Builders of assembly and packaging machines often need a short, strong push where there is little height: to lift a pallet off a conveyor, clamp a workpiece or press in a part. A plain cylinder lets its tool turn, and a separate guide beside it takes up room that these machines lack. They need a compact pneumatic cylinder, double acting, that carries the tool directly and keeps it from turning. It must fit the bolt pattern, air fittings, switches and tools that they already use. It arrives greased and with its ports closed against dirt. Speed is set by throttles at the customer's valve, and loads sit centred on the axis.

| Item | Target or limit |
|---|---|
| Volume | 5,000 a year |
| Factory cost | 60 euros at most |
| Stroke | 10 mm |
| Payload | 130 kg, lifted vertically at 6 bar |
| Speed | 500 mm/s with 5 kg, 100 mm/s with 130 kg |
| Air | Filtered, 1 to 10 bar, peaks of 15 bar |
| Turning of the tool | 0.2° of free play in total; holds 5 N m |
| Room, retracted | 105 x 105 mm, 90 mm high |
| Mass | 1.6 kg at most |
| Life | 5 million strokes without greasing, -20 to 80 °C |
| Mounting | Four M10 threads on a 62 mm square and an 8 H9 centring hole at the rear; or two M8 bolts put through from the tool's side |
| Ports | Two G1/8 on one side, for fittings 13 mm across flats |
| Tool | 22 H9 recess; two M6 and two 6 H8 holes on a 50 mm circle |
| Sensing | 24 V switches for size 8 T-slots, on the three other sides |

**Design reasoning**

## What the lift asks of the bore

The payload weighs 130 × 9.81 = 1,275 N. Friction and acceleration need thrust too, so the weight may take 70% of the theoretical thrust at most.

| Bore | Thrust at 6 bar | Result |
|---|---|---|
| 50 mm | 1,178 N | Less than the weight |
| **63 mm** | 1,870 N | The weight takes 68% |
| 80 mm | 3,016 N | The mounting holes lie 43.8 mm from the axis, so 3.8 mm is left beside the bore: less than half an M10 bolt |

At 10 bar the 63 mm piston pushes with 3,117 N and, less a 16 mm rod, pulls with 2,916 N.

The moving parts weigh about 0.42 kg. The two speed ratings then carry nearly equal energy: ½ × 5.42 × 0.5² = 0.68 J and ½ × 130.4 × 0.1² = 0.65 J. Each end stop is rated 0.7 J.

## Stopping the turn inside the same square

| Option | Result |
|---|---|
| Non-round 16 mm piston rod | 0.05 mm of play at 8 mm radius is 0.36°; fails |
| Two guides beside the body | 87 + 2 × 14 mm of bush is 115 mm; too wide |
| One guide in a corner | Play passes, at 2 × 0.05 mm / 43.8 mm = 0.13° of 0.2°, but 5 N m pushes the piston rod sideways with 114 N |
| **Two guides in opposite corners** | 0.05 mm at 43.8 mm is 0.065° in total; 5 N m is a pure couple of 57 N per rod |

The guides are 10 mm rods in sintered bushes in the front cap. They run on into the barrel's corner holes, outside the pressure chamber, so they need no seals.

## Six short screws instead of tie rods

Tie rods would fill all four corners. Instead, short hollow screws join each cap to an M16 x 1.5 thread that runs right through the barrel. Four hold the rear cap. Two hold the front cap, on the diagonal that the guides leave free. Where two screws meet, each takes 15 of the 31 mm.

Each screw is tapped M10 right through, so it is also the mounting thread, and an M8 bolt passes through it. At 50 N m it clamps with about 50 / (0.18 × 0.016) = 17 kN. Settling over a clamped length of only 3.5 mm may take 5 kN of that. The two front screws still hold about 24 kN, against 4.7 kN at 15 bar and at least 7.6 kN in an impact at 10 bar.

The heads sink into 11 mm pockets, which leaves ears of 3.5 mm. These bend a little at every stroke, so both caps are of the stronger 6061 alloy and the pocket floors have R0.5 corners.

## The stack along the axis

The barrel's 31 mm holds two spigots of 3.5 mm, two buffers standing 1.2 mm proud, a piston of 11.6 mm and the 10 mm stroke. With two caps of 14.5 mm, a gap of 7.5 mm and a yoke of 12 mm, the height is 79.5 mm.

## Stopping 0.7 J in about a millimetre

Metal stops would hammer, and air cushions need length. A polyurethane ring in each cap costs 1.2 mm. Its foot snaps into a dovetail groove; its pad stands free, because rubber must bulge sideways to give. I expect 0.6 mm of travel at 6 bar. The force is then 2 × (0.7 J + 1,870 N × 0.0006 m) / 0.0006 m = 6.1 kN, or about 7 kN since rubber stiffens as it gives. At 10 bar and 1 mm it is at least 7.6 kN, but 3.1 kN of that is the air's own push and bypasses the rod. Both M8 screws on the rod are preloaded to 16 N m / (0.2 × 0.008 m) = 10 kN, which is more; whether these joints stay closed after settling is to be tested.

## Bearings and seals

A PTFE-lined bush carries the piston rod. An acetal band on the piston is the rear bearing, set at the piston's far end to lengthen the span. Under it lies a flexible magnet for the switches; the aluminium wall lets its field through. One piston ring with two thin lips seals both ways and takes less length than two U-cups. The rod seal includes a wiper. Seals, bore and rods are greased at assembly.

## Air and switches

Each port leads through two 4 mm drillings, one after the other, to a mouth outside the buffer. At 500 mm/s the air in them runs at 0.5 × 3,117 / 12.6 = 124 m/s, well below the speed of sound. Ports and slots are directly accessible, so there are no internal cables or hoses.

## Materials and processes at 5,000 a year

Two steel caps would add about 1 kg, so the body is aluminium. The cost limit decides for extruded profiles: slots and port rib come with the bar, and of these only the caps' port faces are skimmed. It also makes one screw serve six places and one profile serve both caps.

| Piece | Material | Process and what it asks |
|---|---|---|
| Barrel | Aluminium 6063-T6 | Hollow extrusion, bored and tapped; one constant section |
| Caps | Aluminium 6061-T6 | Solid extrusion, turned and milled; the front cap's rod seats in one chucking |
| Yoke | Aluminium 6061-T6 | Milled from plate; all pilots in one set-up |
| Corner screw | Cold-heading steel C10C | Cold headed, thread rolled; hollow |
| Piston | Aluminium 6061-T6 | Turned; grooves and pilot in one chucking |
| Piston and guide rods | Stainless steel 303 | Turned, ground centreless |
| Seals, buffers | TPU | Injection moulded; parted away from the lips |
| Wear band | Acetal (POM) | Injection moulded, split |
| Port plugs | LDPE | Injection moulded; ribs bite 0.15 mm into the thread |

Bushes, magnet, O-rings, dowels and the M8 and M6 screws are bought.

## Assembly and service

1. Fit dowel, buffer and O-ring to the rear cap, then barrel and four screws.
2. Join piston and rod, add magnet, band and seal, grease them and slide them in.
3. Fit bushes, dowel, rod seal, buffer and O-ring to the front cap, then ease it over the rod and fit two screws. A dowel lets each cap on one way only.
4. Screw the guide rods to the yoke, with a 5 mm key in each free end.
5. Enter the guides and tighten the centre screw, holding the rod by its flats in the gap.
6. Push in the plugs.

For a new rod seal, the yoke and two corner screws come off. All screws have thread locker.

## Check against the brief

| Target | Verdict |
|---|---|
| 130 kg at 6 bar | Thrust met for the weight, at 68%; friction within the other 595 N to be tested, fatigue of the cap ears to be worked out and tested |
| 10 mm stroke | Met between untouched buffers; 6 bar presses each in by about 0.2 mm more |
| Speeds | Energy is 0.68 of the rated 0.7 J, which isn't shown yet; to be tested: the buffers at 0.7 J, air flow, and the rear buffer when 130 kg is lowered, since the weight adds 1,275 N to the air's push |
| 1 to 10 bar, peaks of 15 | Barrel stress at its 4.3 mm wall is 1.5 × 31.5 / 4.3 = 11 MPa, of about 170 at yield; starting at 1 bar and the buffers at 10 bar to be tested; 15 bar pushes the rod seal with 377 N, but its snap groove is drawn for 250 N and must be deepened or shown to hold |
| 0.2°, 5 N m | Met: 0.065° of play, and 0.196° even at three times the drawn play; rods bend by about 0.002 mm, at 15 MPa |
| Room | Met: 87 x 93.6 x 79.5 mm with plugs, of 105 x 105 x 90 |
| 1.6 kg | Estimated 1.4 kg; to be weighed |
| 5 million strokes, -20 to 80 °C | To be tested |
| Mounting, ports, tool | Met: M10 on 62 mm, M8 passage, 8 mm centring, G1/8 with 13 mm flats, tool holes on 50 mm; open: the 22 mm recess takes only hollow bosses |
| Sensing | Slots met, 6.5 mm wide with 5.3 mm mouths; switching to be tested |
| 60 euros | Not costed, which must be done before release; profiles, shared screws and bought bushes serve it |

Open until the buyer agrees or asks for a change:

- Off-centre load has no rating. With 130 kg at 25 mm, the 32 N m acts over only 22 mm of bearing span when extended. That puts 1,430 N on band and bushes, uses up most of the spare thrust in friction, and bends the M8 joint at the yoke.
- M10 mounting bolts must end within 30 mm of the rear face, or they can meet a guide rod.
- The centre screw's head leaves 1 mm of the tool recess free, and the chamfer takes 0.7 mm of that; a centring boss must be hollow, to pass the 13 mm head. If the buyer's tools have solid ones, a thicker yoke must sink the screw deeper.
- A port's flat is 13 mm wide. A wider sealing ring overhangs the seam.
- The gap under the yoke closes from 17.5 to 7.5 mm and can trap a finger; the machine must guard it.
- Nothing holds the load when both ports are vented, and 130 kg can then drop by 10 mm. The instructions, not written yet, must therefore call, wherever it lifts, for a piloted check valve with a hand vent in the machine's air line, close to the rear port. Since that valve traps air behind the piston, they must also call for propping the load and venting this air before any screw is undone.

design.py (build123d, millimetres) builds the pieces and their assembly, and ends with product, the parts list, where each made piece names the folder of its shop programs. Its other words: bodies: what moves as one, the first standing still; joins: how the copies of a body hold; joints: a tree, each at 0 in the pose drawn; loose: taken away before the rest moves; flexible: thin and springy; stops: copies that meet at the end of a range; order: each copy with the way it comes from, and how far; show: about six seconds of the product at work; in_place: wound, tied or threaded where it sits; yearly: how many are made in a year; spec: the ratings, loads, sizes and flows of such a product; drives: what moves each axis; tools: tool points with their payload.

FILE: design.py
"""Guided compact air cylinder, double acting: 63 mm bore, 10 mm stroke, 10 bar."""
import math

from build123d import *


# Main sizes
BORE = 63
STROKE = 10
BODY_W = 87
BODY_R = 14
CAP_T = 14.5
BARREL_L = 31
BODY_L = 2 * CAP_T + BARREL_L
PATTERN = 62  # square of the four corner holes
RIB_W, RIB_H, RIB_R, RIB_ROOT_R = 39, 4, 1.5, 1  # raised face that carries the ports
RIB_SKIM = 0.2  # milled off the caps' ribs, for the ports' sealing faces
BARREL_RIB_H = RIB_H - 0.2  # stands back, so that no fitting or sealing ring bears on the barrel
EDGE = 0.3  # broken edges
SEAM = 0.1  # the edges of the joints between caps and barrel, which close to a hairline
LEAD = 0.5  # lead-in of seats and threads
RAMP, RAMP_ANGLE = 1, 30  # lead-in where a seal slides on; it rises further than a lip stands proud
DRILL_POINT = 140

# Slots for size 8 T-slot proximity switches, two on each plain face
SLOT_PITCH, SLOT_W, SLOT_MOUTH, SLOT_R = 14, 6.5, 5.3, 0.4
SLOT_FLOOR, SLOT_LIP = 38.3, 41.8  # from the bore's axis
SLOT_SIDES = (-90, 0, 90)
NOTCH_R = 1.3  # inside corners of the yoke's slots, which are milled

# Caps
SPIGOT_D, SPIGOT_L = BORE - 0.06, 3.5
CAP_L = CAP_T + SPIGOT_L
CAP_RING_ID, RING_CORD = 60, 1.5  # O-ring
RING_GROOVE_D, RING_GROOVE_W, RING_GROOVE_AT = 60.6, 1.9, CAP_T + 0.7  # 20% squeeze
RELIEF_R, RELIEF_DEPTH, RELIEF_FLARE = 12, 11, 9  # open pocket round a corner screw's head
RELIEF_ROOT_R = 0.5  # at the pocket's floor, where every stroke bends the ear under the head
SCREW_HOLE_D = 16.5
CENTRING_D, CENTRING_DEPTH = 8, 4  # H9, in the rear face

# A dowel ISO 8734, pressed into each cap, clocks it within 0.1 degree and lets it onto the barrel one way only
PIN_D, PIN_L, PIN_LEAD = 3, 8, 0.5
PIN_X, PIN_Y, PIN_PROUD = 13, -41, 3  # it enters before the O-ring drags
PIN_SEAT_D, PIN_CORE_D, PIN_CORE_DEPTH = 2.98, 2.8, 6  # in the cap: drilled, then reamed 0.02 tight with a stock undersize reamer
PIN_HOLE_D, PIN_HOLE_DEPTH = 3.1, 4  # in the barrel

# Ports G1/8 (ISO 228) and the drillings behind them. A fitting seals on the cap alone, on an unbroken milled flat of 13 mm:
# the hexagon and ring of a G1/8 push-in fitting. A wider ring overhangs it, clear of the barrel.
PORT_D, PORT_PITCH, PORT_DRILL = 9.73, 0.907, 8.8
PORT_EDGE = 0.1  # leaves a sealing land of 1.5 at its narrowest
PORT_AT = 8  # from the cap's outer face
PORT_FACE = BODY_W / 2 + RIB_H
PORT_THREAD_L, PORT_DEPTH = 8.5, 11
AIR_D, AIR_R = 4, 26.5  # the drilling opens at this radius in the spigot's face
AIR_DEPTH = CAP_L - PORT_AT + AIR_D / 2
AIR_REACH = PORT_FACE - AIR_R + AIR_D / 2

# Buffers of 92 Shore A. The foot sits in a dovetail groove of the cap; the pad stands free in it, with room to bulge on both sides.
# The rated impact presses a pad in by about 0.6 mm with 7 kN at 6 bar, and by 1 mm at most at 10 bar; 6 bar at rest, by 0.2 mm.
IMPACT = 0.7  # J at each end
BUFFER_R, BUFFER_W = 18, 9  # mean radius, width at the groove's mouth
BUFFER_SUNK, BUFFER_PROUD, BUFFER_FLANK, BUFFER_LAND = 2.5, 1.2, 76, 0.8
PAD_W, PAD_ROOT_W, PAD_ROOT = 5.5, 6.5, 1
BUFFER_NOTCHES, BUFFER_NOTCH_W, BUFFER_NOTCH_DRAFT = 4, 4, 10  # let air across the seated buffer

# Corner screws: M16 x 1.5 into the barrel, M10 right through for mounting. Two of them share a hole's 31 mm, so each
# engages 15 mm; that thread carries more than the screw's hollow neck.
SCREW_HEAD_D, SCREW_HEAD_H, SCREW_HEAD_EDGE = 23, 10.6, 0.8
SOCKET_AF, SOCKET_MOUTH_D, SOCKET_MOUTH_H = 14 + 0.15, 16.6, 0.8  # twelve-point socket, with play for a 14 mm hexagon key
SOCKET_DEPTH = 6
SCREW_D, SCREW_PITCH, SCREW_L = 16, 1.5, 18.5
SCREW_BLANK_D, SCREW_COLLAR, SCREW_NECK = 15, 1.8, 2.8
MOUNT_D, MOUNT_PITCH = 10, 1.5  # also vents the room behind a guide rod

# Piston. The wear band is the slide's rear bearing: it lies at the far end from the bushes, and meets the bore
# after 0.04 mm, before the rods can cock in their bushes (0.05 extended, 0.08 retracted).
PISTON_D, PISTON_LAND = 62.5, 1
PISTON_T = BARREL_L - 2 * (SPIGOT_L + BUFFER_PROUD) - STROKE
BAND_D, BAND_T, BAND_W = BORE - 0.05, 1.5, 4.6  # split, so its wall alone (held to 0.015) sets the play
BAND_GAP, BAND_EDGE, BAND_DRAFT = 3, 0.2, 0.6  # the split stays open at 80 C
BAND_GROOVE_D, BAND_GROOVE_W = BAND_D - 2 * BAND_T, BAND_W + 0.1
BAND_MIDDLE = PISTON_LAND + BAND_GROOVE_W / 2
MAGNET_GROOVE_D, MAGNET_GROOVE_W = 47, 2.1  # narrow and deep, so that over half of the band's width lies on metal
MAGNET_D, MAGNET_T, MAGNET_GAP = 59.8, 2, 0.5  # over 4 mT at a switch in a slot
SEAL_AT = 2 * PISTON_LAND + BAND_GROOVE_W
SEAL_GROOVE_D, SEAL_GROOVE_W = 55, PISTON_T - SEAL_AT - PISTON_LAND
PISTON_SCREW_SEAT_D, PISTON_SCREW_SEAT = 14, 5.2
PISTON_HOLE_D, PISTON_HOLE_EDGE = 8.4, 0.4  # close on the screw, so that the O-ring has a floor
ROD_RING_ID, ROD_RING_SEAT_D, ROD_RING_SEAT = 9, 12.2, 1.2  # O-ring under the rod's end

# Seals of polyurethane: the piston's 85 Shore A, the rod's 94 Shore A, since its own stiffness keeps it in its snap groove.
# They, the bore and the rods get a film of lithium grease, for life.
LIP_PRESS, WIPER_PRESS = 0.35, 0.2  # a free lip stands this far into what it seals on, and bends back when fitted
PISTON_SEAL_W, PISTON_SEAL_STRETCH = 3.6, 0.15  # its heel is stretched onto the groove's root
PISTON_LIP_T, PISTON_LIP_SPAN, PISTON_SEAL_WEB, PISTON_SEAL_HEEL, PISTON_SEAL_RELIEF = 0.6, 3.2, 0.9, 1.8, 0.4
ROD_SEAL_D, ROD_SEAL_SEAT, ROD_SEAL_H = 24, 7, 6.8
SNAP_D, SNAP_AT, SNAP_W = 25.8, 1.5, 1.5  # groove that holds the rod seal's bead against 250 N of air; a ramp leads on from it
BEAD_D, BEAD_TOP = 25.6, ROD_SEAL_SEAT - SNAP_AT

# Yoke
YOKE_W, YOKE_T, YOKE_CORNER_R = 86, 12, 12.8
YOKE_GAP = 7.5  # opens to 17.5 and can trap a finger: the machine that the cylinder is built into guards it
RECESS_D, RECESS_EDGE = 22, 0.7  # H9 centring for the tool
RECESS_DEPTH = 6
TOOL_CIRCLE, TOOL_THREAD_D, TOOL_THREAD_PITCH, TOOL_DOWEL_D = 50, 6, 1, 6  # two M6 and two dowel holes H8
ACCESS_D = 15  # passes the head of an M8 bolt that goes right through the corner screws
GUIDE_SCREW_SEAT_D, GUIDE_SCREW_SEAT = 10.5, 6.5
PILOT = 2  # depth to which the rods enter yoke and piston

# Rods and their bushes
ROD_D, GUIDE_D = 16, 10
RUN, GUIDE_RUN = 0.03, 0.05  # running clearance, off the rods: f7 and d7
GUIDE_PILOT_PLAY = 0.01  # a guide rod's end is ground to g6, and its H7 pilot in the yoke locates it
GUIDE_KEY_AF, GUIDE_KEY_DEPTH, GUIDE_KEY_CORE_D, GUIDE_KEY_DRILL_L = 5 + 0.05, 4, 5.2, 6  # socket in its free end, for a 5 mm key
ROD_AF, ROD_FLAT_L = 13, 7  # spanner flats
NECK_D, NECK_L = 15, ROD_FLAT_L + EDGE  # the flats lie on a neck, so that their edges pass under the rod seal's lip
ROD_THREAD_D, ROD_THREAD_PITCH, ROD_THREAD_L, ROD_DRILL_L = 8, 1.25, 14.5, 17
GUIDE_L = 37
GUIDE_THREAD_D, GUIDE_THREAD_PITCH, GUIDE_THREAD_L, GUIDE_DRILL_L = 6, 1, 11, 13.5
# The bushes are drawn as sold, oversize outside and inside. Pressed into their H7 seats on a stepped mandrel, they close to
# 10.00 and 16.02, which leaves 0.05 of play on all three rods.
BUSH_PRESS = 0.04
GUIDE_BUSH_D, GUIDE_BUSH_BORE, GUIDE_BUSH_EDGE = 14, GUIDE_D + 0.03, 0.4  # sintered, ISO 2795, bore E7
ROD_BUSH_D, ROD_BUSH_WALL, ROD_BUSH_LEAD, ROD_BUSH_EDGE = 18, 0.99, 0.6, 0.2  # wrapped, ISO 3547
BUSH_L, GUIDE_BUSH_SEAT = 10, 10.2
ROD_HOLE_D, GUIDE_HOLE_D = 16.6, 11  # in the shoulders that the bushes stop on

# Standard screws: DIN 7984 M8 x 16 at both ends of the piston rod, ISO 4762 M6 x 12 in the guide rods
TAP_DRILL = {6: 5, 8: 6.8, 10: 8.5, 16: 14.5}
CLEARANCE = {6: 6.6, 8: 9}
ROD_SCREW_HEAD_D, ROD_SCREW_HEAD_H, ROD_SCREW_AF = 13, 5, 5
GUIDE_SCREW_HEAD_D, GUIDE_SCREW_HEAD_H, GUIDE_SCREW_AF = 10, 6, 5
ROD_SCREW_L, ROD_SCREW_KEY_DEPTH, GUIDE_SCREW_L, GUIDE_SCREW_KEY_DEPTH = 16, 3.8, 12, 3.3

# Shipping plugs
PLUG_FLANGE_D, PLUG_FLANGE_T, PLUG_WALL, PLUG_DRAFT = 16, 1.3, 1, 1.5
PLUG_D, PLUG_L, PLUG_FILLET = 8.6, 6, 0.4
PLUG_RIBS, PLUG_RIB_R, PLUG_RIB_LEAD = 8, 0.6, 1.5
PLUG_RIB_D = PORT_DRILL + 0.3  # over the ribs: they bite 0.15 into the crests of the port's thread
LOOP_W, LOOP_L, LOOP_STRAP, LOOP_R = 12, 23.2, 2.6, 1
GRIP_L, GRIP_W, GRIP_H, GRIP_R = 12.2, 3.4, 2.6, 1.6
PLUG_TURNS = (-5, 156)

# Places in the product
PISTON_Z = CAP_L + BUFFER_PROUD
ROD_Z = PISTON_Z + PISTON_T - PILOT
YOKE_Z = BODY_L + YOKE_GAP
ROD_L = YOKE_Z + PILOT - ROD_Z
TOOL_Z = YOKE_Z + YOKE_T
PORT_ZS = (PORT_AT, BODY_L - PORT_AT)
CORNER = PATTERN / 2
CORNERS = [(-CORNER, -CORNER), (CORNER, -CORNER), (CORNER, CORNER), (-CORNER, CORNER)]
GUIDES, FRONT_SCREWS = CORNERS[0::2], CORNERS[1::2]
TOOL_AT = TOOL_CIRCLE / 2 * math.cos(math.radians(45))
TOOL_THREADS = [(-TOOL_AT, -TOOL_AT), (TOOL_AT, TOOL_AT)]
TOOL_DOWELS = [(TOOL_AT, -TOOL_AT), (-TOOL_AT, TOOL_AT)]
# The front cap is built like the rear one, spigot up, and is turned over: its diagonals change places.
CAP_GUIDES, CAP_SCREWS = FRONT_SCREWS, GUIDES
REAR_PIN, FRONT_PIN = [(PIN_X, PIN_Y)], [(-PIN_X, PIN_Y)]

RAMP_RISE = RAMP * math.tan(math.radians(RAMP_ANGLE))
SNAP_END = SNAP_AT + SNAP_W + (SNAP_D - ROD_SEAL_D) / 2 * RAMP / RAMP_RISE  # where the snap groove's ramp meets the rod seal's seat
SHANK_L = ROD_L - NECK_L - (ROD_D - NECK_D) / 2 * RAMP / RAMP_RISE  # the piston rod's ground length, up to the ramp
BUFFER_SLOPE = 1 / math.tan(math.radians(BUFFER_FLANK))
BUFFER_FOOT = BUFFER_W / 2 + (BUFFER_SUNK - BUFFER_LAND) * BUFFER_SLOPE  # half width
UP = (Align.CENTER, Align.CENTER, Align.MIN)


def point_length(d):
    """Length of the point of a drill of diameter d."""
    return d / 2 / math.tan(math.radians(DRILL_POINT / 2))


def half_section(*points):
    """A half section for revolving about Z, from (radius, z) corners."""
    with BuildSketch(Plane.XZ) as section:
        Polygon(*points, align=None)
    return section.sketch


def hole(d, depth, lead=0.0, far_lead=0.0, drilled=None):
    """The room of a hole that runs down from z = 0, with chamfered mouths; drilled = (d, depth) goes on to a drill's point."""
    r = d / 2
    points = [(0, 0), (r + lead, 0), (r, -lead), (r, far_lead - depth), (r + far_lead, -depth)]
    if drilled:
        core, deep = drilled
        points += [(core / 2, -depth), (core / 2, -deep), (0, -deep - point_length(core))]
    else:
        points.append((0, -depth))
    with BuildPart() as room:
        revolve(half_section(*dict.fromkeys(points)), axis=Axis.Z)
    return room.part


def from_above(z, places=((0, 0),)):
    """Places of holes that are cut down from a face at z."""
    return [Location((x, y, z)) for x, y in places]


def from_below(z, places=((0, 0),)):
    """Places of holes that are cut up from a face at z."""
    return [Location((x, y, z), (180, 0, 0)) for x, y in places]


def body_outline(rib_h):
    """Outline of the caps' and the barrel's profiles: a rounded square with the port rib."""
    with BuildSketch() as outline:
        RectangleRounded(BODY_W, BODY_W, BODY_R)
        with Locations((0, -BODY_W / 2)):
            Rectangle(RIB_W, 2 * rib_h)
        fillet(outline.vertices().group_by(Axis.Y)[0], RIB_R)
        fillet([v for v in outline.vertices() if abs(abs(v.X) - RIB_W / 2) < 0.01 and abs(v.Y + BODY_W / 2) < 0.01], RIB_ROOT_R)
    return outline.sketch


def yoke_outline():
    """A square whose corners are arcs about the corner holes."""
    with BuildSketch() as outline:
        Rectangle(YOKE_W, PATTERN)
        Rectangle(PATTERN, YOKE_W)
        with Locations(*CORNERS):
            Circle(YOKE_CORNER_R)
        Rectangle(YOKE_W, YOKE_W, mode=Mode.INTERSECT)
    return outline.sketch


def sensor_slot(width, inside_r):
    """One T-slot in the +y face of a profile of this width, with rounded lips. It runs out well beyond the face."""
    face, under_lip = width / 2, SLOT_LIP - (SLOT_W - SLOT_MOUTH) / 2
    side = [(SLOT_W / 2, SLOT_FLOOR), (SLOT_W / 2, under_lip), (SLOT_MOUTH / 2, SLOT_LIP), (SLOT_MOUTH / 2, face), (SLOT_MOUTH, face), (SLOT_MOUTH, face + SLOT_MOUTH)]
    with BuildSketch() as slot:
        Polygon(*side, *[(-x, y) for x, y in reversed(side)], align=None)
        fillet([v for v in slot.vertices() if abs(abs(v.X) - SLOT_MOUTH / 2) < 0.01], SLOT_R)
        fillet([v for v in slot.vertices() if abs(abs(v.X) - SLOT_W / 2) < 0.01], inside_r)
    return slot.sketch


def sensor_slots(width, inside_r=SLOT_R):
    """All six T-slots."""
    slot = sensor_slot(width, inside_r)
    with BuildSketch() as slots:
        with Locations(*[Rot(0, 0, turn) for turn in SLOT_SIDES]):
            with GridLocations(SLOT_PITCH, 0, 2, 1):
                add(slot)
    return slots.sketch


def reliefs(places):
    """The pockets round the corner screws' heads, open toward their corners. They rise from z = 0 to their floors."""
    flare, flank = math.radians(RELIEF_FLARE), RELIEF_R + 3
    x0, y0 = -RELIEF_R * math.sin(flare), RELIEF_R * math.cos(flare)
    x1, y1 = x0 + flank * math.cos(flare), y0 + flank * math.sin(flare)
    with BuildSketch() as pocket:
        with BuildLine():
            Polyline((x0, -y0), (x1, -y1), (x1, y1), (x0, y0))
            ThreePointArc((x0, y0), (-RELIEF_R, 0), (x0, -y0))
        make_face()
    with BuildPart() as pockets:
        with BuildSketch():
            with Locations(*[Location((x, y, 0), math.degrees(math.atan2(y, x))) for x, y in places]):
                add(pocket.sketch)
        extrude(amount=RELIEF_DEPTH, dir=(0, 0, 1))
        fillet(pockets.edges().group_by(Axis.Z)[-1], RELIEF_ROOT_R)
    return pockets.part


def cap(screws):
    """What both caps share. The outer face lies on z = 0, the spigot points up."""
    r, root = SPIGOT_D / 2, RING_GROOVE_D / 2
    groove_top, floor = RING_GROOVE_AT + RING_GROOVE_W, CAP_L - BUFFER_SUNK
    mouth, foot = BUFFER_W / 2, BUFFER_W / 2 + BUFFER_SUNK * BUFFER_SLOPE
    with BuildPart() as plate:
        extrude(body_outline(RIB_H + RIB_SKIM), CAP_T)
        chamfer(plate.edges().group_by(Axis.Z)[0], EDGE)
        chamfer(plate.edges().group_by(Axis.Z)[-1], SEAM)
        extrude(sensor_slots(BODY_W), CAP_T, dir=(0, 0, 1), mode=Mode.SUBTRACT)
        # The port's sealing face
        split(bisect_by=Plane.XZ.offset(PORT_FACE), keep=Keep.BOTTOM)
        # Spigot with its O-ring groove, and the dovetail for the buffer
        revolve(half_section((0, CAP_T), (r, CAP_T), (r, RING_GROOVE_AT), (root, RING_GROOVE_AT), (root, groove_top), (r, groove_top),
                             (r, CAP_L - EDGE), (r - EDGE, CAP_L), (0, CAP_L)), axis=Axis.Z)
        revolve(half_section((BUFFER_R - foot, floor), (BUFFER_R + foot, floor), (BUFFER_R + mouth, CAP_L), (BUFFER_R - mouth, CAP_L)), axis=Axis.Z, mode=Mode.SUBTRACT)
        # Corner screws
        add(reliefs(screws), mode=Mode.SUBTRACT)
        with Locations(*from_above(CAP_T, screws)):
            add(hole(SCREW_HOLE_D, CAP_T - RELIEF_DEPTH, EDGE, EDGE), mode=Mode.SUBTRACT)
        # Dowel
        with Locations(*from_above(CAP_T, REAR_PIN)):
            add(hole(PIN_SEAT_D, PIN_L - PIN_PROUD, EDGE, drilled=(PIN_CORE_D, PIN_CORE_DEPTH)), mode=Mode.SUBTRACT)
        # Port and the two drillings that lead from it into the chamber
        with Locations(Location((0, -PORT_FACE, PORT_AT), (90, 0, 0))):
            add(hole(PORT_D, PORT_THREAD_L, PORT_EDGE, drilled=(PORT_DRILL, PORT_DEPTH)), mode=Mode.SUBTRACT)
            add(hole(AIR_D, AIR_REACH, drilled=(AIR_D, AIR_REACH)), mode=Mode.SUBTRACT)
        with Locations((0, -AIR_R, CAP_L)):
            add(hole(AIR_D, AIR_DEPTH, EDGE, drilled=(AIR_D, AIR_DEPTH)), mode=Mode.SUBTRACT)
    return plate.part


def make_rear_cap():
    with BuildPart() as rear:
        add(cap(CORNERS))
        with Locations(*from_below(0)):
            add(hole(CENTRING_D, CENTRING_DEPTH, LEAD), mode=Mode.SUBTRACT)
    return rear.part


def make_front_cap():
    seat, snap = ROD_SEAL_D / 2, SNAP_D / 2
    with BuildPart() as front:
        add(cap(CAP_SCREWS))
        # Rod bush from inside, rod seal from outside, a shoulder between them
        Cylinder(ROD_HOLE_D / 2, CAP_L, align=UP, mode=Mode.SUBTRACT)
        with Locations(*from_above(CAP_L)):
            add(hole(ROD_BUSH_D, BUSH_L, LEAD), mode=Mode.SUBTRACT)
        # The seal's lip goes in over two ramps: at the mouth, and out of the snap groove
        revolve(half_section((0, 0), (seat + RAMP_RISE, 0), (seat, RAMP), (seat, SNAP_AT), (snap, SNAP_AT), (snap, SNAP_AT + SNAP_W), (seat, SNAP_END),
                             (seat, ROD_SEAL_SEAT), (0, ROD_SEAL_SEAT)), axis=Axis.Z, mode=Mode.SUBTRACT)
        # Guide bushes from outside
        with Locations(*from_below(0, CAP_GUIDES)):
            add(hole(GUIDE_BUSH_D, GUIDE_BUSH_SEAT, EDGE), mode=Mode.SUBTRACT)
            add(hole(GUIDE_HOLE_D, CAP_T, far_lead=EDGE), mode=Mode.SUBTRACT)
    return front.part


def make_barrel():
    r = BORE / 2
    with BuildPart() as barrel:
        extrude(body_outline(BARREL_RIB_H), BARREL_L)
        chamfer(barrel.edges().filter_by(Plane.XY), SEAM)
        extrude(sensor_slots(BODY_W), BARREL_L, dir=(0, 0, 1), mode=Mode.SUBTRACT)
        # Bore H8, with a ramp for the seals at each end
        revolve(half_section((0, 0), (r + RAMP_RISE, 0), (r, RAMP), (r, BARREL_L - RAMP), (r + RAMP_RISE, BARREL_L), (0, BARREL_L)), axis=Axis.Z, mode=Mode.SUBTRACT)
        # The corner holes are tapped right through; the guide rods run free in two of them
        with Locations(*from_above(BARREL_L, CORNERS)):
            add(hole(SCREW_D, BARREL_L, EDGE, EDGE), mode=Mode.SUBTRACT)
        # The caps' dowels; both ends are alike
        with Locations(*from_below(0, REAR_PIN), *from_above(BARREL_L, FRONT_PIN)):
            add(hole(PIN_HOLE_D, PIN_HOLE_DEPTH, EDGE, drilled=(PIN_HOLE_D, PIN_HOLE_DEPTH)), mode=Mode.SUBTRACT)
    return barrel.part


def make_yoke():
    with BuildPart() as yoke:
        extrude(yoke_outline(), YOKE_T)
        chamfer(yoke.edges().filter_by(Plane.XY), EDGE)
        extrude(sensor_slots(YOKE_W, NOTCH_R), YOKE_T, dir=(0, 0, 1), mode=Mode.SUBTRACT)
        # Piston rod and guide rods: screw seats above, pilots below
        with Locations(*from_above(YOKE_T)):
            add(hole(RECESS_D, RECESS_DEPTH, RECESS_EDGE), mode=Mode.SUBTRACT)
            Hole(CLEARANCE[ROD_THREAD_D] / 2)
        with Locations(*from_below(0)):
            add(hole(NECK_D, PILOT, EDGE), mode=Mode.SUBTRACT)
        with Locations(*from_above(YOKE_T, GUIDES)):
            add(hole(GUIDE_SCREW_SEAT_D, GUIDE_SCREW_SEAT, EDGE), mode=Mode.SUBTRACT)
            Hole(CLEARANCE[GUIDE_THREAD_D] / 2)
        with Locations(*from_below(0, GUIDES)):
            add(hole(GUIDE_D, PILOT, EDGE), mode=Mode.SUBTRACT)
        # Access to the mounting threads, and the holes for the tool
        for d, places in ((ACCESS_D, FRONT_SCREWS), (TOOL_THREAD_D, TOOL_THREADS), (TOOL_DOWEL_D, TOOL_DOWELS)):
            with Locations(*from_above(YOKE_T, places)):
                add(hole(d, YOKE_T, EDGE, EDGE), mode=Mode.SUBTRACT)
    return yoke.part


def socket_outline():
    """Twelve-point socket: two hexagons, 30 degrees apart."""
    with BuildSketch() as socket:
        for turn in (0, 30):
            RegularPolygon(SOCKET_AF / 2, 6, major_radius=False, rotation=turn)
    return socket.sketch


def make_corner_screw():
    """The head bears on z = 0, the shank points down."""
    head, r, blank, top = SCREW_HEAD_D / 2, SCREW_D / 2, SCREW_BLANK_D / 2, SCREW_HEAD_H
    with BuildPart() as screw:
        revolve(half_section((0, -SCREW_L), (r - 2 * LEAD, -SCREW_L), (r, 2 * LEAD - SCREW_L), (r, -SCREW_NECK), (blank, -SCREW_NECK), (r, -SCREW_COLLAR), (r, -EDGE), (r + EDGE, 0),
                             (head - EDGE, 0), (head, EDGE), (head, top - SCREW_HEAD_EDGE), (head - SCREW_HEAD_EDGE, top),
                             (SOCKET_MOUTH_D / 2, top), (SOCKET_AF / 2 - EDGE, top - SOCKET_MOUTH_H), (0, top - SOCKET_MOUTH_H)), axis=Axis.Z)
        extrude(Pos(0, 0, top) * socket_outline(), SOCKET_DEPTH, dir=(0, 0, -1), mode=Mode.SUBTRACT)
        with Locations(*from_above(top - SOCKET_DEPTH)):
            add(hole(MOUNT_D, top - SOCKET_DEPTH + SCREW_L, EDGE), mode=Mode.SUBTRACT)
    return screw.part


def make_piston():
    """The rear face lies on z = 0."""
    r = PISTON_D / 2
    with BuildPart() as piston:
        Cylinder(r, PISTON_T, align=UP)
        chamfer(piston.edges().filter_by(GeomType.CIRCLE), EDGE)
        # Grooves for the seal, the wear band and, under the band, the magnet
        for root, start, width in ((SEAL_GROOVE_D, SEAL_AT, SEAL_GROOVE_W), (BAND_GROOVE_D, PISTON_LAND, BAND_GROOVE_W),
                                   (MAGNET_GROOVE_D, BAND_MIDDLE - MAGNET_GROOVE_W / 2, MAGNET_GROOVE_W)):
            revolve(half_section((root / 2, start), (r, start), (r, start + width), (root / 2, start + width)), axis=Axis.Z, mode=Mode.SUBTRACT)
        # The rod's pilot, the O-ring's seat under it, and the screw's seat
        with Locations(*from_above(PISTON_T)):
            add(hole(ROD_D, PILOT, EDGE), mode=Mode.SUBTRACT)
            add(hole(ROD_RING_SEAT_D, PILOT + ROD_RING_SEAT), mode=Mode.SUBTRACT)
            add(hole(PISTON_HOLE_D, PISTON_T - PISTON_SCREW_SEAT, far_lead=PISTON_HOLE_EDGE), mode=Mode.SUBTRACT)
        with Locations(*from_below(0)):
            add(hole(PISTON_SCREW_SEAT_D, PISTON_SCREW_SEAT, EDGE), mode=Mode.SUBTRACT)
    return piston.part


def make_piston_rod():
    """The piston's end lies on z = 0. The two threads are blind, so no air passes along the rod."""
    r, neck = (ROD_D - RUN) / 2, (NECK_D - RUN) / 2
    with BuildPart() as rod:
        revolve(half_section((0, 0), (r - EDGE, 0), (r, EDGE), (r, SHANK_L), (neck, ROD_L - NECK_L), (neck, ROD_L - EDGE), (neck - EDGE, ROD_L), (0, ROD_L)), axis=Axis.Z)
        with Locations(*from_below(0), *from_above(ROD_L)):
            add(hole(ROD_THREAD_D, ROD_THREAD_L, EDGE, drilled=(TAP_DRILL[ROD_THREAD_D], ROD_DRILL_L)), mode=Mode.SUBTRACT)
        with BuildSketch(Plane.XY.offset(ROD_L)):
            with GridLocations(ROD_AF + ROD_D, 0, 2, 1):
                Rectangle(ROD_D, ROD_D)
        extrude(amount=-ROD_FLAT_L, mode=Mode.SUBTRACT)
    return rod.part


def make_guide_rod():
    """The free end lies on z = 0. A key in its socket holds the rod against its screw; fitted, the key reaches it through a rear corner screw."""
    r, pilot = (GUIDE_D - GUIDE_RUN) / 2, (GUIDE_D - GUIDE_PILOT_PLAY) / 2
    with BuildPart() as rod:
        revolve(half_section((0, 0), (r - LEAD, 0), (r, LEAD), (r, GUIDE_L - PILOT), (pilot, GUIDE_L - PILOT), (pilot, GUIDE_L - EDGE), (pilot - EDGE, GUIDE_L), (0, GUIDE_L)), axis=Axis.Z)
        with Locations(*from_above(GUIDE_L)):
            add(hole(GUIDE_THREAD_D, GUIDE_THREAD_L, EDGE, drilled=(TAP_DRILL[GUIDE_THREAD_D], GUIDE_DRILL_L)), mode=Mode.SUBTRACT)
        with Locations(*from_below(0)):
            add(hole(GUIDE_KEY_CORE_D, GUIDE_KEY_DRILL_L, LEAD, drilled=(GUIDE_KEY_CORE_D, GUIDE_KEY_DRILL_L)), mode=Mode.SUBTRACT)
        with BuildSketch():
            RegularPolygon(GUIDE_KEY_AF / 2, 6, major_radius=False)
        extrude(amount=GUIDE_KEY_DEPTH, mode=Mode.SUBTRACT)
    return rod.part


def make_piston_seal():
    """Double-acting lip ring: a heel on the groove's root, a web, and two thin lips that the air in the face grooves presses on the bore.
    The waist between the lips stands clear of the bore and holds grease. Its middle lies on z = 0."""
    root, bore, half, web = SEAL_GROOVE_D / 2, BORE / 2, PISTON_SEAL_W / 2, PISTON_SEAL_WEB / 2
    edge, tip, waist, heel = bore + LIP_PRESS, PISTON_LIP_SPAN / 2, bore - PISTON_SEAL_RELIEF, root + PISTON_SEAL_HEEL
    land, ease = 0.4, 0.1
    upper = [(waist, 0), (edge, tip - EDGE), (edge - ease, tip), (edge - PISTON_LIP_T, tip), (waist + ease - PISTON_LIP_T, web),  # lip
             (heel + EDGE, web), (heel, half), (root - PISTON_SEAL_STRETCH, half), (root - PISTON_SEAL_STRETCH, half - land), (root + ease, 0)]  # heel
    with BuildPart() as seal:
        revolve(half_section(*upper, *[(r, -z) for r, z in upper[-2:0:-1]]), axis=Axis.Z)
    return seal.part


def make_rod_seal():
    """U-cup that opens down toward the air, with a wiper lip above and a bead that snaps into the cap. It stands on z = 0."""
    rod, seat, bead, top = ROD_D / 2, ROD_SEAL_D / 2, BEAD_D / 2, ROD_SEAL_H
    lip, land, cup, heel = 1.1, 0.4, 2.6, 0.1
    with BuildPart() as seal:
        revolve(half_section((seat - lip, 0), (seat + LIP_PRESS, 0), (seat + LIP_PRESS, land), (seat, cup),  # static lip
                             (bead, BEAD_TOP - SNAP_W + heel), (bead, BEAD_TOP), (seat, BEAD_TOP), (seat - heel, top),  # bead
                             (rod + 2 * lip, top), (rod + lip + land, top - lip), (rod + lip, top - lip), (rod + 2 * land, top),
                             (rod - WIPER_PRESS, top), (rod - WIPER_PRESS, top - land), (rod + heel, top - cup),  # wiper
                             (rod + heel, cup + land), (rod - LIP_PRESS, 2 * land), (rod - LIP_PRESS, land), (rod + lip - heel, land),  # sealing lip
                             (rod + lip + land, cup), (seat - lip - land, cup)), axis=Axis.Z)
    return seal.part


def make_buffer():
    """A ring with a wide, thin foot and a narrow, high pad. It stands on z = 0."""
    side = [(BUFFER_FOOT, 0), (BUFFER_FOOT, BUFFER_LAND), (PAD_ROOT_W / 2, PAD_ROOT), (PAD_W / 2, BUFFER_SUNK + BUFFER_PROUD)]
    with BuildPart() as buffer:
        revolve(half_section(*[(BUFFER_R + w, z) for w, z in side], *[(BUFFER_R - w, z) for w, z in reversed(side)]), axis=Axis.Z)
        with BuildSketch(Plane.XY.offset(BUFFER_SUNK)):
            with PolarLocations(BUFFER_R, BUFFER_NOTCHES, start_angle=90):
                Rectangle(2 * BUFFER_W, BUFFER_NOTCH_W)
        extrude(amount=BUFFER_PROUD, taper=-BUFFER_NOTCH_DRAFT, mode=Mode.SUBTRACT)
    return buffer.part


def make_wear_band():
    """A split ring that is sprung over the piston. Its middle lies on z = 0."""
    outer, half = BAND_D / 2, BAND_W / 2
    with BuildPart() as band:
        Cylinder(outer, BAND_W)
        chamfer(band.edges().filter_by(GeomType.CIRCLE), BAND_EDGE)
        Hole(BAND_GROOVE_D / 2)
        with BuildSketch():
            with Locations((-outer, 0)):
                Rectangle(BAND_W, BAND_GAP)
        extrude(amount=half, both=True, taper=-BAND_DRAFT, mode=Mode.SUBTRACT)
    return band.part


def make_port_plug():
    """A ribbed cup with a flange and a pull loop. The flange lies on z = 0, the cup points down, the loop along +x."""
    r, taper = PLUG_D / 2, PLUG_L * math.tan(math.radians(PLUG_DRAFT))
    grip_at, rib_l = LOOP_L - GRIP_W / 2, PLUG_L - PLUG_RIB_LEAD - LEAD
    window_from, window_to = PLUG_FLANGE_D / 2, LOOP_L - GRIP_W + 0.1
    with BuildPart() as plug:
        # Flange and loop, then the grip across the loop's end
        with BuildSketch() as loop:
            with Locations((grip_at / 2, 0)):
                Rectangle(grip_at, LOOP_W)
            Circle(PLUG_FLANGE_D / 2)
            fillet([v for v in loop.vertices() if v.X < window_from and abs(abs(v.Y) - LOOP_W / 2) < 0.01], LOOP_R)
            with Locations(((window_from + window_to) / 2, 0)):
                RectangleRounded(window_to - window_from, LOOP_W - 2 * LOOP_STRAP, LOOP_R, mode=Mode.SUBTRACT)
        extrude(amount=PLUG_WALL)
        Cylinder(PLUG_FLANGE_D / 2, PLUG_FLANGE_T, align=UP)
        with BuildSketch():
            with Locations((grip_at, 0)):
                RectangleRounded(GRIP_W, GRIP_L, GRIP_R)
        extrude(amount=GRIP_H, taper=PLUG_DRAFT)
        # Cup and ribs
        revolve(half_section((0, 0), (r, 0), (r - taper, LEAD - PLUG_L), (r - taper - LEAD, -PLUG_L), (0, -PLUG_L)), axis=Axis.Z)
        fillet(plug.edges().filter_by(GeomType.CIRCLE).filter_by(lambda e: abs(e.radius - r) < 0.01), PLUG_FILLET)
        with PolarLocations(PLUG_RIB_D / 2 - PLUG_RIB_R, PLUG_RIBS):
            with Locations((0, 0, -rib_l)):
                Cone(PLUG_RIB_R - 0.05, PLUG_RIB_R, rib_l, align=UP)
            with Locations((0, 0, -rib_l - PLUG_RIB_LEAD)):
                Cone(PLUG_RIB_R / 2, PLUG_RIB_R - 0.05, PLUG_RIB_LEAD, align=UP)
        with Locations((0, 0, PLUG_WALL - PLUG_L)):
            Cone(r - PLUG_WALL - taper, r - PLUG_WALL, PLUG_L + PLUG_FLANGE_T - PLUG_WALL, align=UP, mode=Mode.SUBTRACT)
        fillet(plug.edges().filter_by(GeomType.CIRCLE).filter_by(lambda e: abs(e.radius - (r - PLUG_WALL - taper)) < 0.01), PLUG_FILLET)
    return plug.part


def make_magnet_ring():
    """Flexible, and cut through once so that it can be opened over the piston. Its middle lies on z = 0."""
    with BuildPart() as magnet:
        with BuildSketch():
            Circle(MAGNET_D / 2)
            Circle(MAGNET_GROOVE_D / 2, mode=Mode.SUBTRACT)
            with Locations((0, -MAGNET_D / 2)):
                Rectangle(MAGNET_GAP, MAGNET_D / 2, mode=Mode.SUBTRACT)
        extrude(amount=MAGNET_T / 2, both=True)
    return magnet.part


def make_rod_bush():
    """A lined steel strip, rolled to a ring. Its butt joint is shut at this size, so the whole oversize goes into hoop stress."""
    outer, lead = (ROD_BUSH_D + BUSH_PRESS) / 2, ROD_BUSH_LEAD * math.tan(math.radians(20))
    inner = outer - ROD_BUSH_WALL
    end = [(inner, ROD_BUSH_EDGE), (inner + ROD_BUSH_EDGE, 0), (outer - lead, 0), (outer, ROD_BUSH_LEAD)]
    with BuildPart() as bush:
        revolve(half_section(*end, *[(r, BUSH_L - z) for r, z in reversed(end)]), axis=Axis.Z)
    return bush.part


def make_guide_bush():
    with BuildPart() as bush:
        Cylinder((GUIDE_BUSH_D + BUSH_PRESS) / 2, BUSH_L, align=UP)
        Hole(GUIDE_BUSH_BORE / 2)
        chamfer(bush.edges().filter_by(GeomType.CIRCLE), GUIDE_BUSH_EDGE)
    return bush.part


def make_dowel():
    """The end that is pressed in lies on z = 0."""
    with BuildPart() as pin:
        Cylinder(PIN_D / 2, PIN_L, align=UP)
        chamfer(pin.edges().filter_by(GeomType.CIRCLE), PIN_LEAD, PIN_LEAD * math.tan(math.radians(15)), reference=pin.faces().filter_by(GeomType.CYLINDER)[0])
    return pin.part


def o_ring(bore):
    with BuildPart() as ring:
        Torus((bore + RING_CORD) / 2, RING_CORD / 2)
    return ring.part


def make_cap_o_ring():
    return o_ring(CAP_RING_ID)


def make_rod_o_ring():
    return o_ring(ROD_RING_ID)


def socket_screw(d, length, head_d, head_h, key, key_depth):
    with BuildPart() as screw:
        Cylinder(head_d / 2, head_h, align=UP)
        chamfer(screw.edges().sort_by(Axis.Z)[-1], head_h / 10)
        with Locations((0, 0, -length)):
            Cylinder(d / 2, length, align=UP)
        chamfer(screw.edges().sort_by(Axis.Z)[0], d / 10)
        with BuildSketch(Plane.XY.offset(head_h)):
            RegularPolygon(key / 2, 6, major_radius=False)
        extrude(amount=-key_depth, mode=Mode.SUBTRACT)
    return screw.part


def make_rod_screw():
    return socket_screw(ROD_THREAD_D, ROD_SCREW_L, ROD_SCREW_HEAD_D, ROD_SCREW_HEAD_H, ROD_SCREW_AF, ROD_SCREW_KEY_DEPTH)


def make_guide_screw():
    return socket_screw(GUIDE_THREAD_D, GUIDE_SCREW_L, GUIDE_SCREW_HEAD_D, GUIDE_SCREW_HEAD_H, GUIDE_SCREW_AF, GUIDE_SCREW_KEY_DEPTH)

if __name__ == "__main__":
    rear, front = Location(), Location((0, 0, BODY_L), (0, 180, 0))
    corner_screw, guide_rod, guide_bush, guide_screw = make_corner_screw(), make_guide_rod(), make_guide_bush(), make_guide_screw()
    buffer, cap_o_ring, rod_screw, port_plug = make_buffer(), make_cap_o_ring(), make_rod_screw(), make_port_plug()
    dowel, band_z = make_dowel(), PISTON_Z + BAND_MIDDLE
    assembly = Compound(children=[
        Location((0, 0, CAP_T)) * make_barrel(),  # Barrel-1
        rear * make_rear_cap(),  # Rear cap-1
        front * make_front_cap(),  # Front cap-1
        *[place * corner_screw for place in from_below(RELIEF_DEPTH, CORNERS) + from_above(BODY_L - RELIEF_DEPTH, FRONT_SCREWS)],  # Corner screw
        *[end * Location((PIN_X, PIN_Y, CAP_T + PIN_PROUD - PIN_L)) * dowel for end in (rear, front)],  # Dowel
        *[end * Location((0, 0, RING_GROOVE_AT + RING_GROOVE_W / 2)) * cap_o_ring for end in (rear, front)],  # Cap O-ring
        *[end * Location((0, 0, CAP_L - BUFFER_SUNK)) * buffer for end in (rear, front)],  # Buffer
        Location((0, 0, BODY_L - CAP_L)) * make_rod_bush(),  # Rod bush-1
        Location((0, 0, BODY_L - ROD_SEAL_SEAT)) * make_rod_seal(),  # Rod seal-1
        *[place * guide_bush for place in from_above(BODY_L - GUIDE_BUSH_SEAT, GUIDES)],  # Guide bush
        Location((0, 0, PISTON_Z)) * make_piston(),  # Piston-1
        Location((0, 0, PISTON_Z + SEAL_AT + SEAL_GROOVE_W / 2)) * make_piston_seal(),  # Piston seal-1
        Location((0, 0, band_z)) * make_magnet_ring(),  # Magnet ring-1
        Location((0, 0, band_z)) * make_wear_band(),  # Wear band-1
        Location((0, 0, ROD_Z - ROD_RING_SEAT / 2)) * make_rod_o_ring(),  # Rod O-ring-1
        Location((0, 0, ROD_Z)) * make_piston_rod(),  # Piston rod-1
        *[place * rod_screw for place in from_below(PISTON_Z + PISTON_SCREW_SEAT) + from_above(TOOL_Z - RECESS_DEPTH)],  # Rod screw
        Location((0, 0, YOKE_Z)) * make_yoke(),  # Yoke-1
        *[place * guide_rod for place in from_above(YOKE_Z + PILOT - GUIDE_L, GUIDES)],  # Guide rod
        *[place * guide_screw for place in from_above(TOOL_Z - GUIDE_SCREW_SEAT, GUIDES)],  # Guide screw
        *[Location((0, -PORT_FACE, z), (90, 0, turn)) * port_plug for z, turn in zip(PORT_ZS, PLUG_TURNS)],  # Port plug
    ])


def thread(male, d, pitch, start, end):
    return {"male": male, "d": d, "pitch": pitch, "from": list(start), "to": list(end)}


def copies(name, *numbers):
    return [f"{name}-{n}" for n in numbers]


def thrust(bar):
    """Theoretical force of the out stroke, N."""
    return round(bar / 10 * math.pi / 4 * BORE ** 2)


def pull(bar):
    """Theoretical force of the in stroke, N."""
    return round(bar / 10 * math.pi / 4 * (BORE ** 2 - ROD_D ** 2))


def top_speed(kg):
    """The speed at which a load and the slide may meet a buffer, mm/s."""
    return round(1000 * math.sqrt(2 * IMPACT / (kg + SLIDE_KG)), -1)


# Load and speed trade against each other, and the exhaust throttles at the valve are set to top_speed():
# 100 mm/s with the full payload, 260 with 20 kg, the full 500 with 5 kg or less.
PAYLOAD_KG, FULL_SPEED, SLIDE_KG = 130, 500, 0.42
PROFILE_ALLOY, ANODISED = "aluminium 6063-T6", "matt anodised aluminium"
CAP_ALLOY = "aluminium 6061-T6"  # two thin ears carry the front cap, and both caps come from one profile
ABOVE, BELOW, PORT_SIDE = [0, 0, 1], [0, 0, -1], [0, -1, 0]
PORT_THREAD = thread(False, PORT_D, PORT_PITCH, (0, -PORT_FACE, PORT_AT), (0, PORT_THREAD_L - PORT_FACE, PORT_AT))

# Supply: compressed air, 1 to 10 bar, from a 5/2 valve outside the product. The rear port drives out, the front port drives in.
# There is no electric part and no cable: proximity switches for the slots are sold separately.
product = {
    "name": "Guided compact air cylinder 63 x 10",
    "yearly": 5000,
    "pieces": {
        "Barrel": {"folder": "barrel", "material": PROFILE_ALLOY, "finish": ANODISED,
                   "threads": [thread(False, SCREW_D, SCREW_PITCH, (x, y, BARREL_L), (x, y, 0)) for x, y in CORNERS]},
        "Rear cap": {"folder": "rear_cap", "material": CAP_ALLOY, "finish": ANODISED, "threads": [PORT_THREAD]},
        "Front cap": {"folder": "front_cap", "material": CAP_ALLOY, "finish": ANODISED, "threads": [PORT_THREAD]},
        "Yoke": {"folder": "yoke", "material": "aluminium 6061-T6", "finish": ANODISED,
                 "threads": [thread(False, TOOL_THREAD_D, TOOL_THREAD_PITCH, (x, y, YOKE_T), (x, y, 0)) for x, y in TOOL_THREADS]},
        "Corner screw": {"folder": "corner_screw", "material": "cold-heading steel C10C", "finish": "zinc steel",
                         "threads": [thread(True, SCREW_D, SCREW_PITCH, (0, 0, -SCREW_NECK), (0, 0, -SCREW_L)),
                                     thread(False, MOUNT_D, MOUNT_PITCH, (0, 0, SCREW_HEAD_H - SOCKET_DEPTH), (0, 0, -SCREW_L))]},
        "Piston": {"folder": "piston", "material": "aluminium 6061-T6", "finish": "aluminium"},
        "Piston rod": {"folder": "piston_rod", "material": "stainless steel 303", "finish": "stainless steel"},
        "Guide rod": {"folder": "guide_rod", "material": "stainless steel 303", "finish": "stainless steel"},
        "Piston seal": {"folder": "piston_seal", "material": "TPU", "finish": "#d9a441 plastic"},
        "Rod seal": {"folder": "rod_seal", "material": "TPU", "finish": "#d9a441 plastic"},
        "Buffer": {"folder": "buffer", "material": "TPU", "finish": "#d9a441 plastic"},
        "Wear band": {"folder": "wear_band", "material": "acetal (POM)", "finish": "white plastic", "flexible": True},
        "Port plug": {"folder": "port_plug", "material": "LDPE", "finish": "translucent white plastic"},
        "Magnet ring": {"bought": "split flexible ring magnet 59.8 x 47 x 2, magnetised along", "material": "rubber NBR bonded NdFeB", "finish": "dark grey rubber", "grams": 10.7},
        "Rod bush": {"bought": "wrapped composite bush 16 x 18 x 10", "material": "mild steel strip with sintered bronze and PTFE lining", "finish": "tin-plated steel", "grams": 4},
        "Guide bush": {"bought": "sintered bronze bush 10 x 14 x 10", "material": "sintered bronze SINT-A50, oil-soaked", "finish": "bronze", "grams": 4.98},
        "Dowel": {"bought": "hardened dowel pin 3 m6 x 8, steel, ISO 8734", "material": "hardened steel, 60 HRC", "finish": "ground steel", "grams": 0.44},
        "Cap O-ring": {"bought": "ORING 60x1.5", "material": "rubber NBR"},
        "Rod O-ring": {"bought": "ORING 9x1.5", "material": "rubber NBR"},
        "Rod screw": {"bought": "low-head socket screw DIN 7984 M8x16, class 08.8", "material": "steel", "finish": "zinc steel", "grams": 10.5,
                      "threads": [thread(True, ROD_THREAD_D, ROD_THREAD_PITCH, (0, 0, 0), (0, 0, -ROD_SCREW_L))]},
        "Guide screw": {"bought": "ISO4762 M6x12", "finish": "zinc steel"},
    },
    "bodies": {
        "body": ["Barrel-1", "Rear cap-1", "Front cap-1"],
        "slide": ["Piston-1", "Piston seal-1", "Magnet ring-1", "Wear band-1", "Rod O-ring-1", "Piston rod-1", "Yoke-1",
                  *copies("Rod screw", 1, 2), *copies("Guide rod", 1, 2), *copies("Guide screw", 1, 2)],
        "rear plug": ["Port plug-1"],
        "front plug": ["Port plug-2"],
    },
    # The M8 are preloaded to 10 kN, above the 7 kN at most that a rated impact puts through the rod.
    # The corner screws (50 N m), both M8 (16 N m) and both M6 (4 N m) have thread locker, which is not listed as a join
    "joins": [
        ["Dowel-1", "Rear cap-1", "press"],
        ["Dowel-2", "Front cap-1", "press"],
        ["Rod bush-1", "Front cap-1", "press"],
        ["Guide bush-1", "Front cap-1", "press"],
        ["Guide bush-2", "Front cap-1", "press"],
        ["Rod seal-1", "Front cap-1", "snap"],
        ["Buffer-1", "Rear cap-1", "snap"],
        ["Buffer-2", "Front cap-1", "snap"],
        ["Wear band-1", "Piston-1", "snap"],
    ],
    "joints": [
        {"name": "stroke", "type": "slide", "on": "body", "moves": "slide", "at": [0, 0, BODY_L], "axis": ABOVE, "range": [0, STROKE]},
        # The shipping plugs only stick in the ports, and are pulled out before use
        *[{"name": f"pull {plug}", "type": "slide", "on": "body", "moves": plug, "at": [0, -PORT_FACE, z], "axis": PORT_SIDE, "range": [0, 20], "loose": True}
          for plug, z in zip(("rear plug", "front plug"), PORT_ZS)],
    ],
    "stops": [
        {"joint": "stroke", "at": 0, "between": ["Piston-1", "Buffer-1"]},
        {"joint": "stroke", "at": STROKE, "between": ["Piston-1", "Buffer-2"]},
    ],
    # One rating stands for both ways: the in stroke, less the rod's area, gives 1750 N at 6 bar and 2916 N at 10 bar
    "drives": [{"joint": "stroke", "by": ["Barrel-1", "Piston-1"], "rated": thrust(6), "peak": thrust(10), "speed": FULL_SPEED, "brake": False}],
    "tools": [{"on": "Yoke-1", "at": [0, 0, TOOL_Z], "payload_kg": PAYLOAD_KG, "speed_at_payload": top_speed(PAYLOAD_KG)}],  # 70% of the thrust at 6 bar
    "order": [
        {"put": ["Rear cap-1"]},
        {"put": ["Dowel-1"], "from": ABOVE, "travel": 10},
        {"put": ["Buffer-1"], "from": ABOVE, "travel": 10},
        {"put": ["Cap O-ring-1"], "from": ABOVE, "travel": 10},
        {"put": ["Barrel-1"], "from": ABOVE, "travel": 15},
        {"put": copies("Corner screw", 1, 2, 3, 4), "from": BELOW, "travel": 35},
        {"group": "piston and rod", "steps": [
            {"put": ["Piston-1"]},
            {"put": ["Rod O-ring-1"], "from": ABOVE, "travel": 10},
            {"put": ["Piston rod-1"], "from": ABOVE, "travel": 10},
            {"put": ["Rod screw-1"], "from": BELOW, "travel": 25},
            {"put": ["Magnet ring-1"], "in_place": "opened"},
            {"put": ["Wear band-1"], "from": BELOW, "travel": 10},
            {"put": ["Piston seal-1"], "from": ABOVE, "travel": 10},
        ]},
        {"put": ["@piston and rod"], "from": ABOVE, "travel": 35},
        {"group": "front end", "steps": [
            {"put": ["Front cap-1"]},
            {"put": ["Dowel-2"], "from": BELOW, "travel": 10},
            {"put": ["Rod bush-1"], "from": BELOW, "travel": 15},
            {"put": copies("Guide bush", 1, 2), "from": ABOVE, "travel": 15},
            {"put": ["Rod seal-1"], "from": ABOVE, "travel": 12},
            {"put": ["Buffer-2"], "from": BELOW, "travel": 10},
            {"put": ["Cap O-ring-2"], "from": BELOW, "travel": 10},
        ]},
        {"put": ["@front end"], "from": ABOVE, "travel": 35},
        {"put": copies("Corner screw", 5, 6), "from": ABOVE, "travel": 35},
        {"group": "yoke and guides", "steps": [
            {"put": ["Yoke-1"]},
            {"put": copies("Guide rod", 1, 2), "from": BELOW, "travel": 10},
            {"put": copies("Guide screw", 1, 2), "from": ABOVE, "travel": 25},  # fully tightened here, against a key in the rod's socket
        ]},
        {"put": ["@yoke and guides"], "from": ABOVE, "travel": 40},
        {"put": ["Rod screw-2"], "from": ABOVE, "travel": 25},
        {"put": copies("Port plug", 1, 2), "from": PORT_SIDE, "travel": 15},
    ],
    "show": [
        {"move": {"pull rear plug": 20, "pull front plug": 20}, "seconds": 1},
        {"move": {"stroke": STROKE}, "seconds": 1},
        {"move": {"stroke": 0}, "seconds": 1},
        {"move": {"stroke": STROKE}, "seconds": 0.6},
        {"move": {"stroke": 0}, "seconds": 0.6},
        {"move": {"stroke": STROKE}, "seconds": 0.6},
        {"move": {"stroke": 0}, "seconds": 0.6},
    ],
    "spec": {
        "size": [BODY_W, BODY_W + RIB_H + GRIP_H, TOOL_Z],
        "grams": 1400,
        "mates": [["Rear cap-1", "G1/8"], ["Front cap-1", "G1/8"], ["Corner screw-1", "M10"], ["Yoke-1", "M6"], ["Yoke-1", "PCD 50"], ["Rear cap-1", "holes 62"]],
        "work": [{"drive": "stroke", "by": "fluid", "out": "stroke", "travel": STROKE, "newtons": 1310, "rated": thrust(6)}],
        "loads": [{"in": "Barrel-1", "bar": 15},  # pressure peaks
                  {"on": "Piston-1", "newtons": thrust(10), "way": ABOVE, "at": [0, 0, PISTON_Z]},
                  {"on": "Yoke-1", "newtons": thrust(10), "way": BELOW, "at": [0, 0, TOOL_Z]},
                  {"on": "Yoke-1", "newtons": pull(10), "way": ABOVE, "at": [0, 0, TOOL_Z]}],
        # Each chamber is a dead end that fills and vents through its one port; "out" is where the drilling opens into it
        "flows": [{"of": "air", "bar": 10, "in": [0, PORT_THREAD_L - PORT_FACE, port_z], "out": [0, -AIR_R, mouth_z], "bore": 3.5}
                  for port_z, mouth_z in zip(PORT_ZS, (CAP_L - 2, BODY_L - CAP_L + 2))],
    },
}
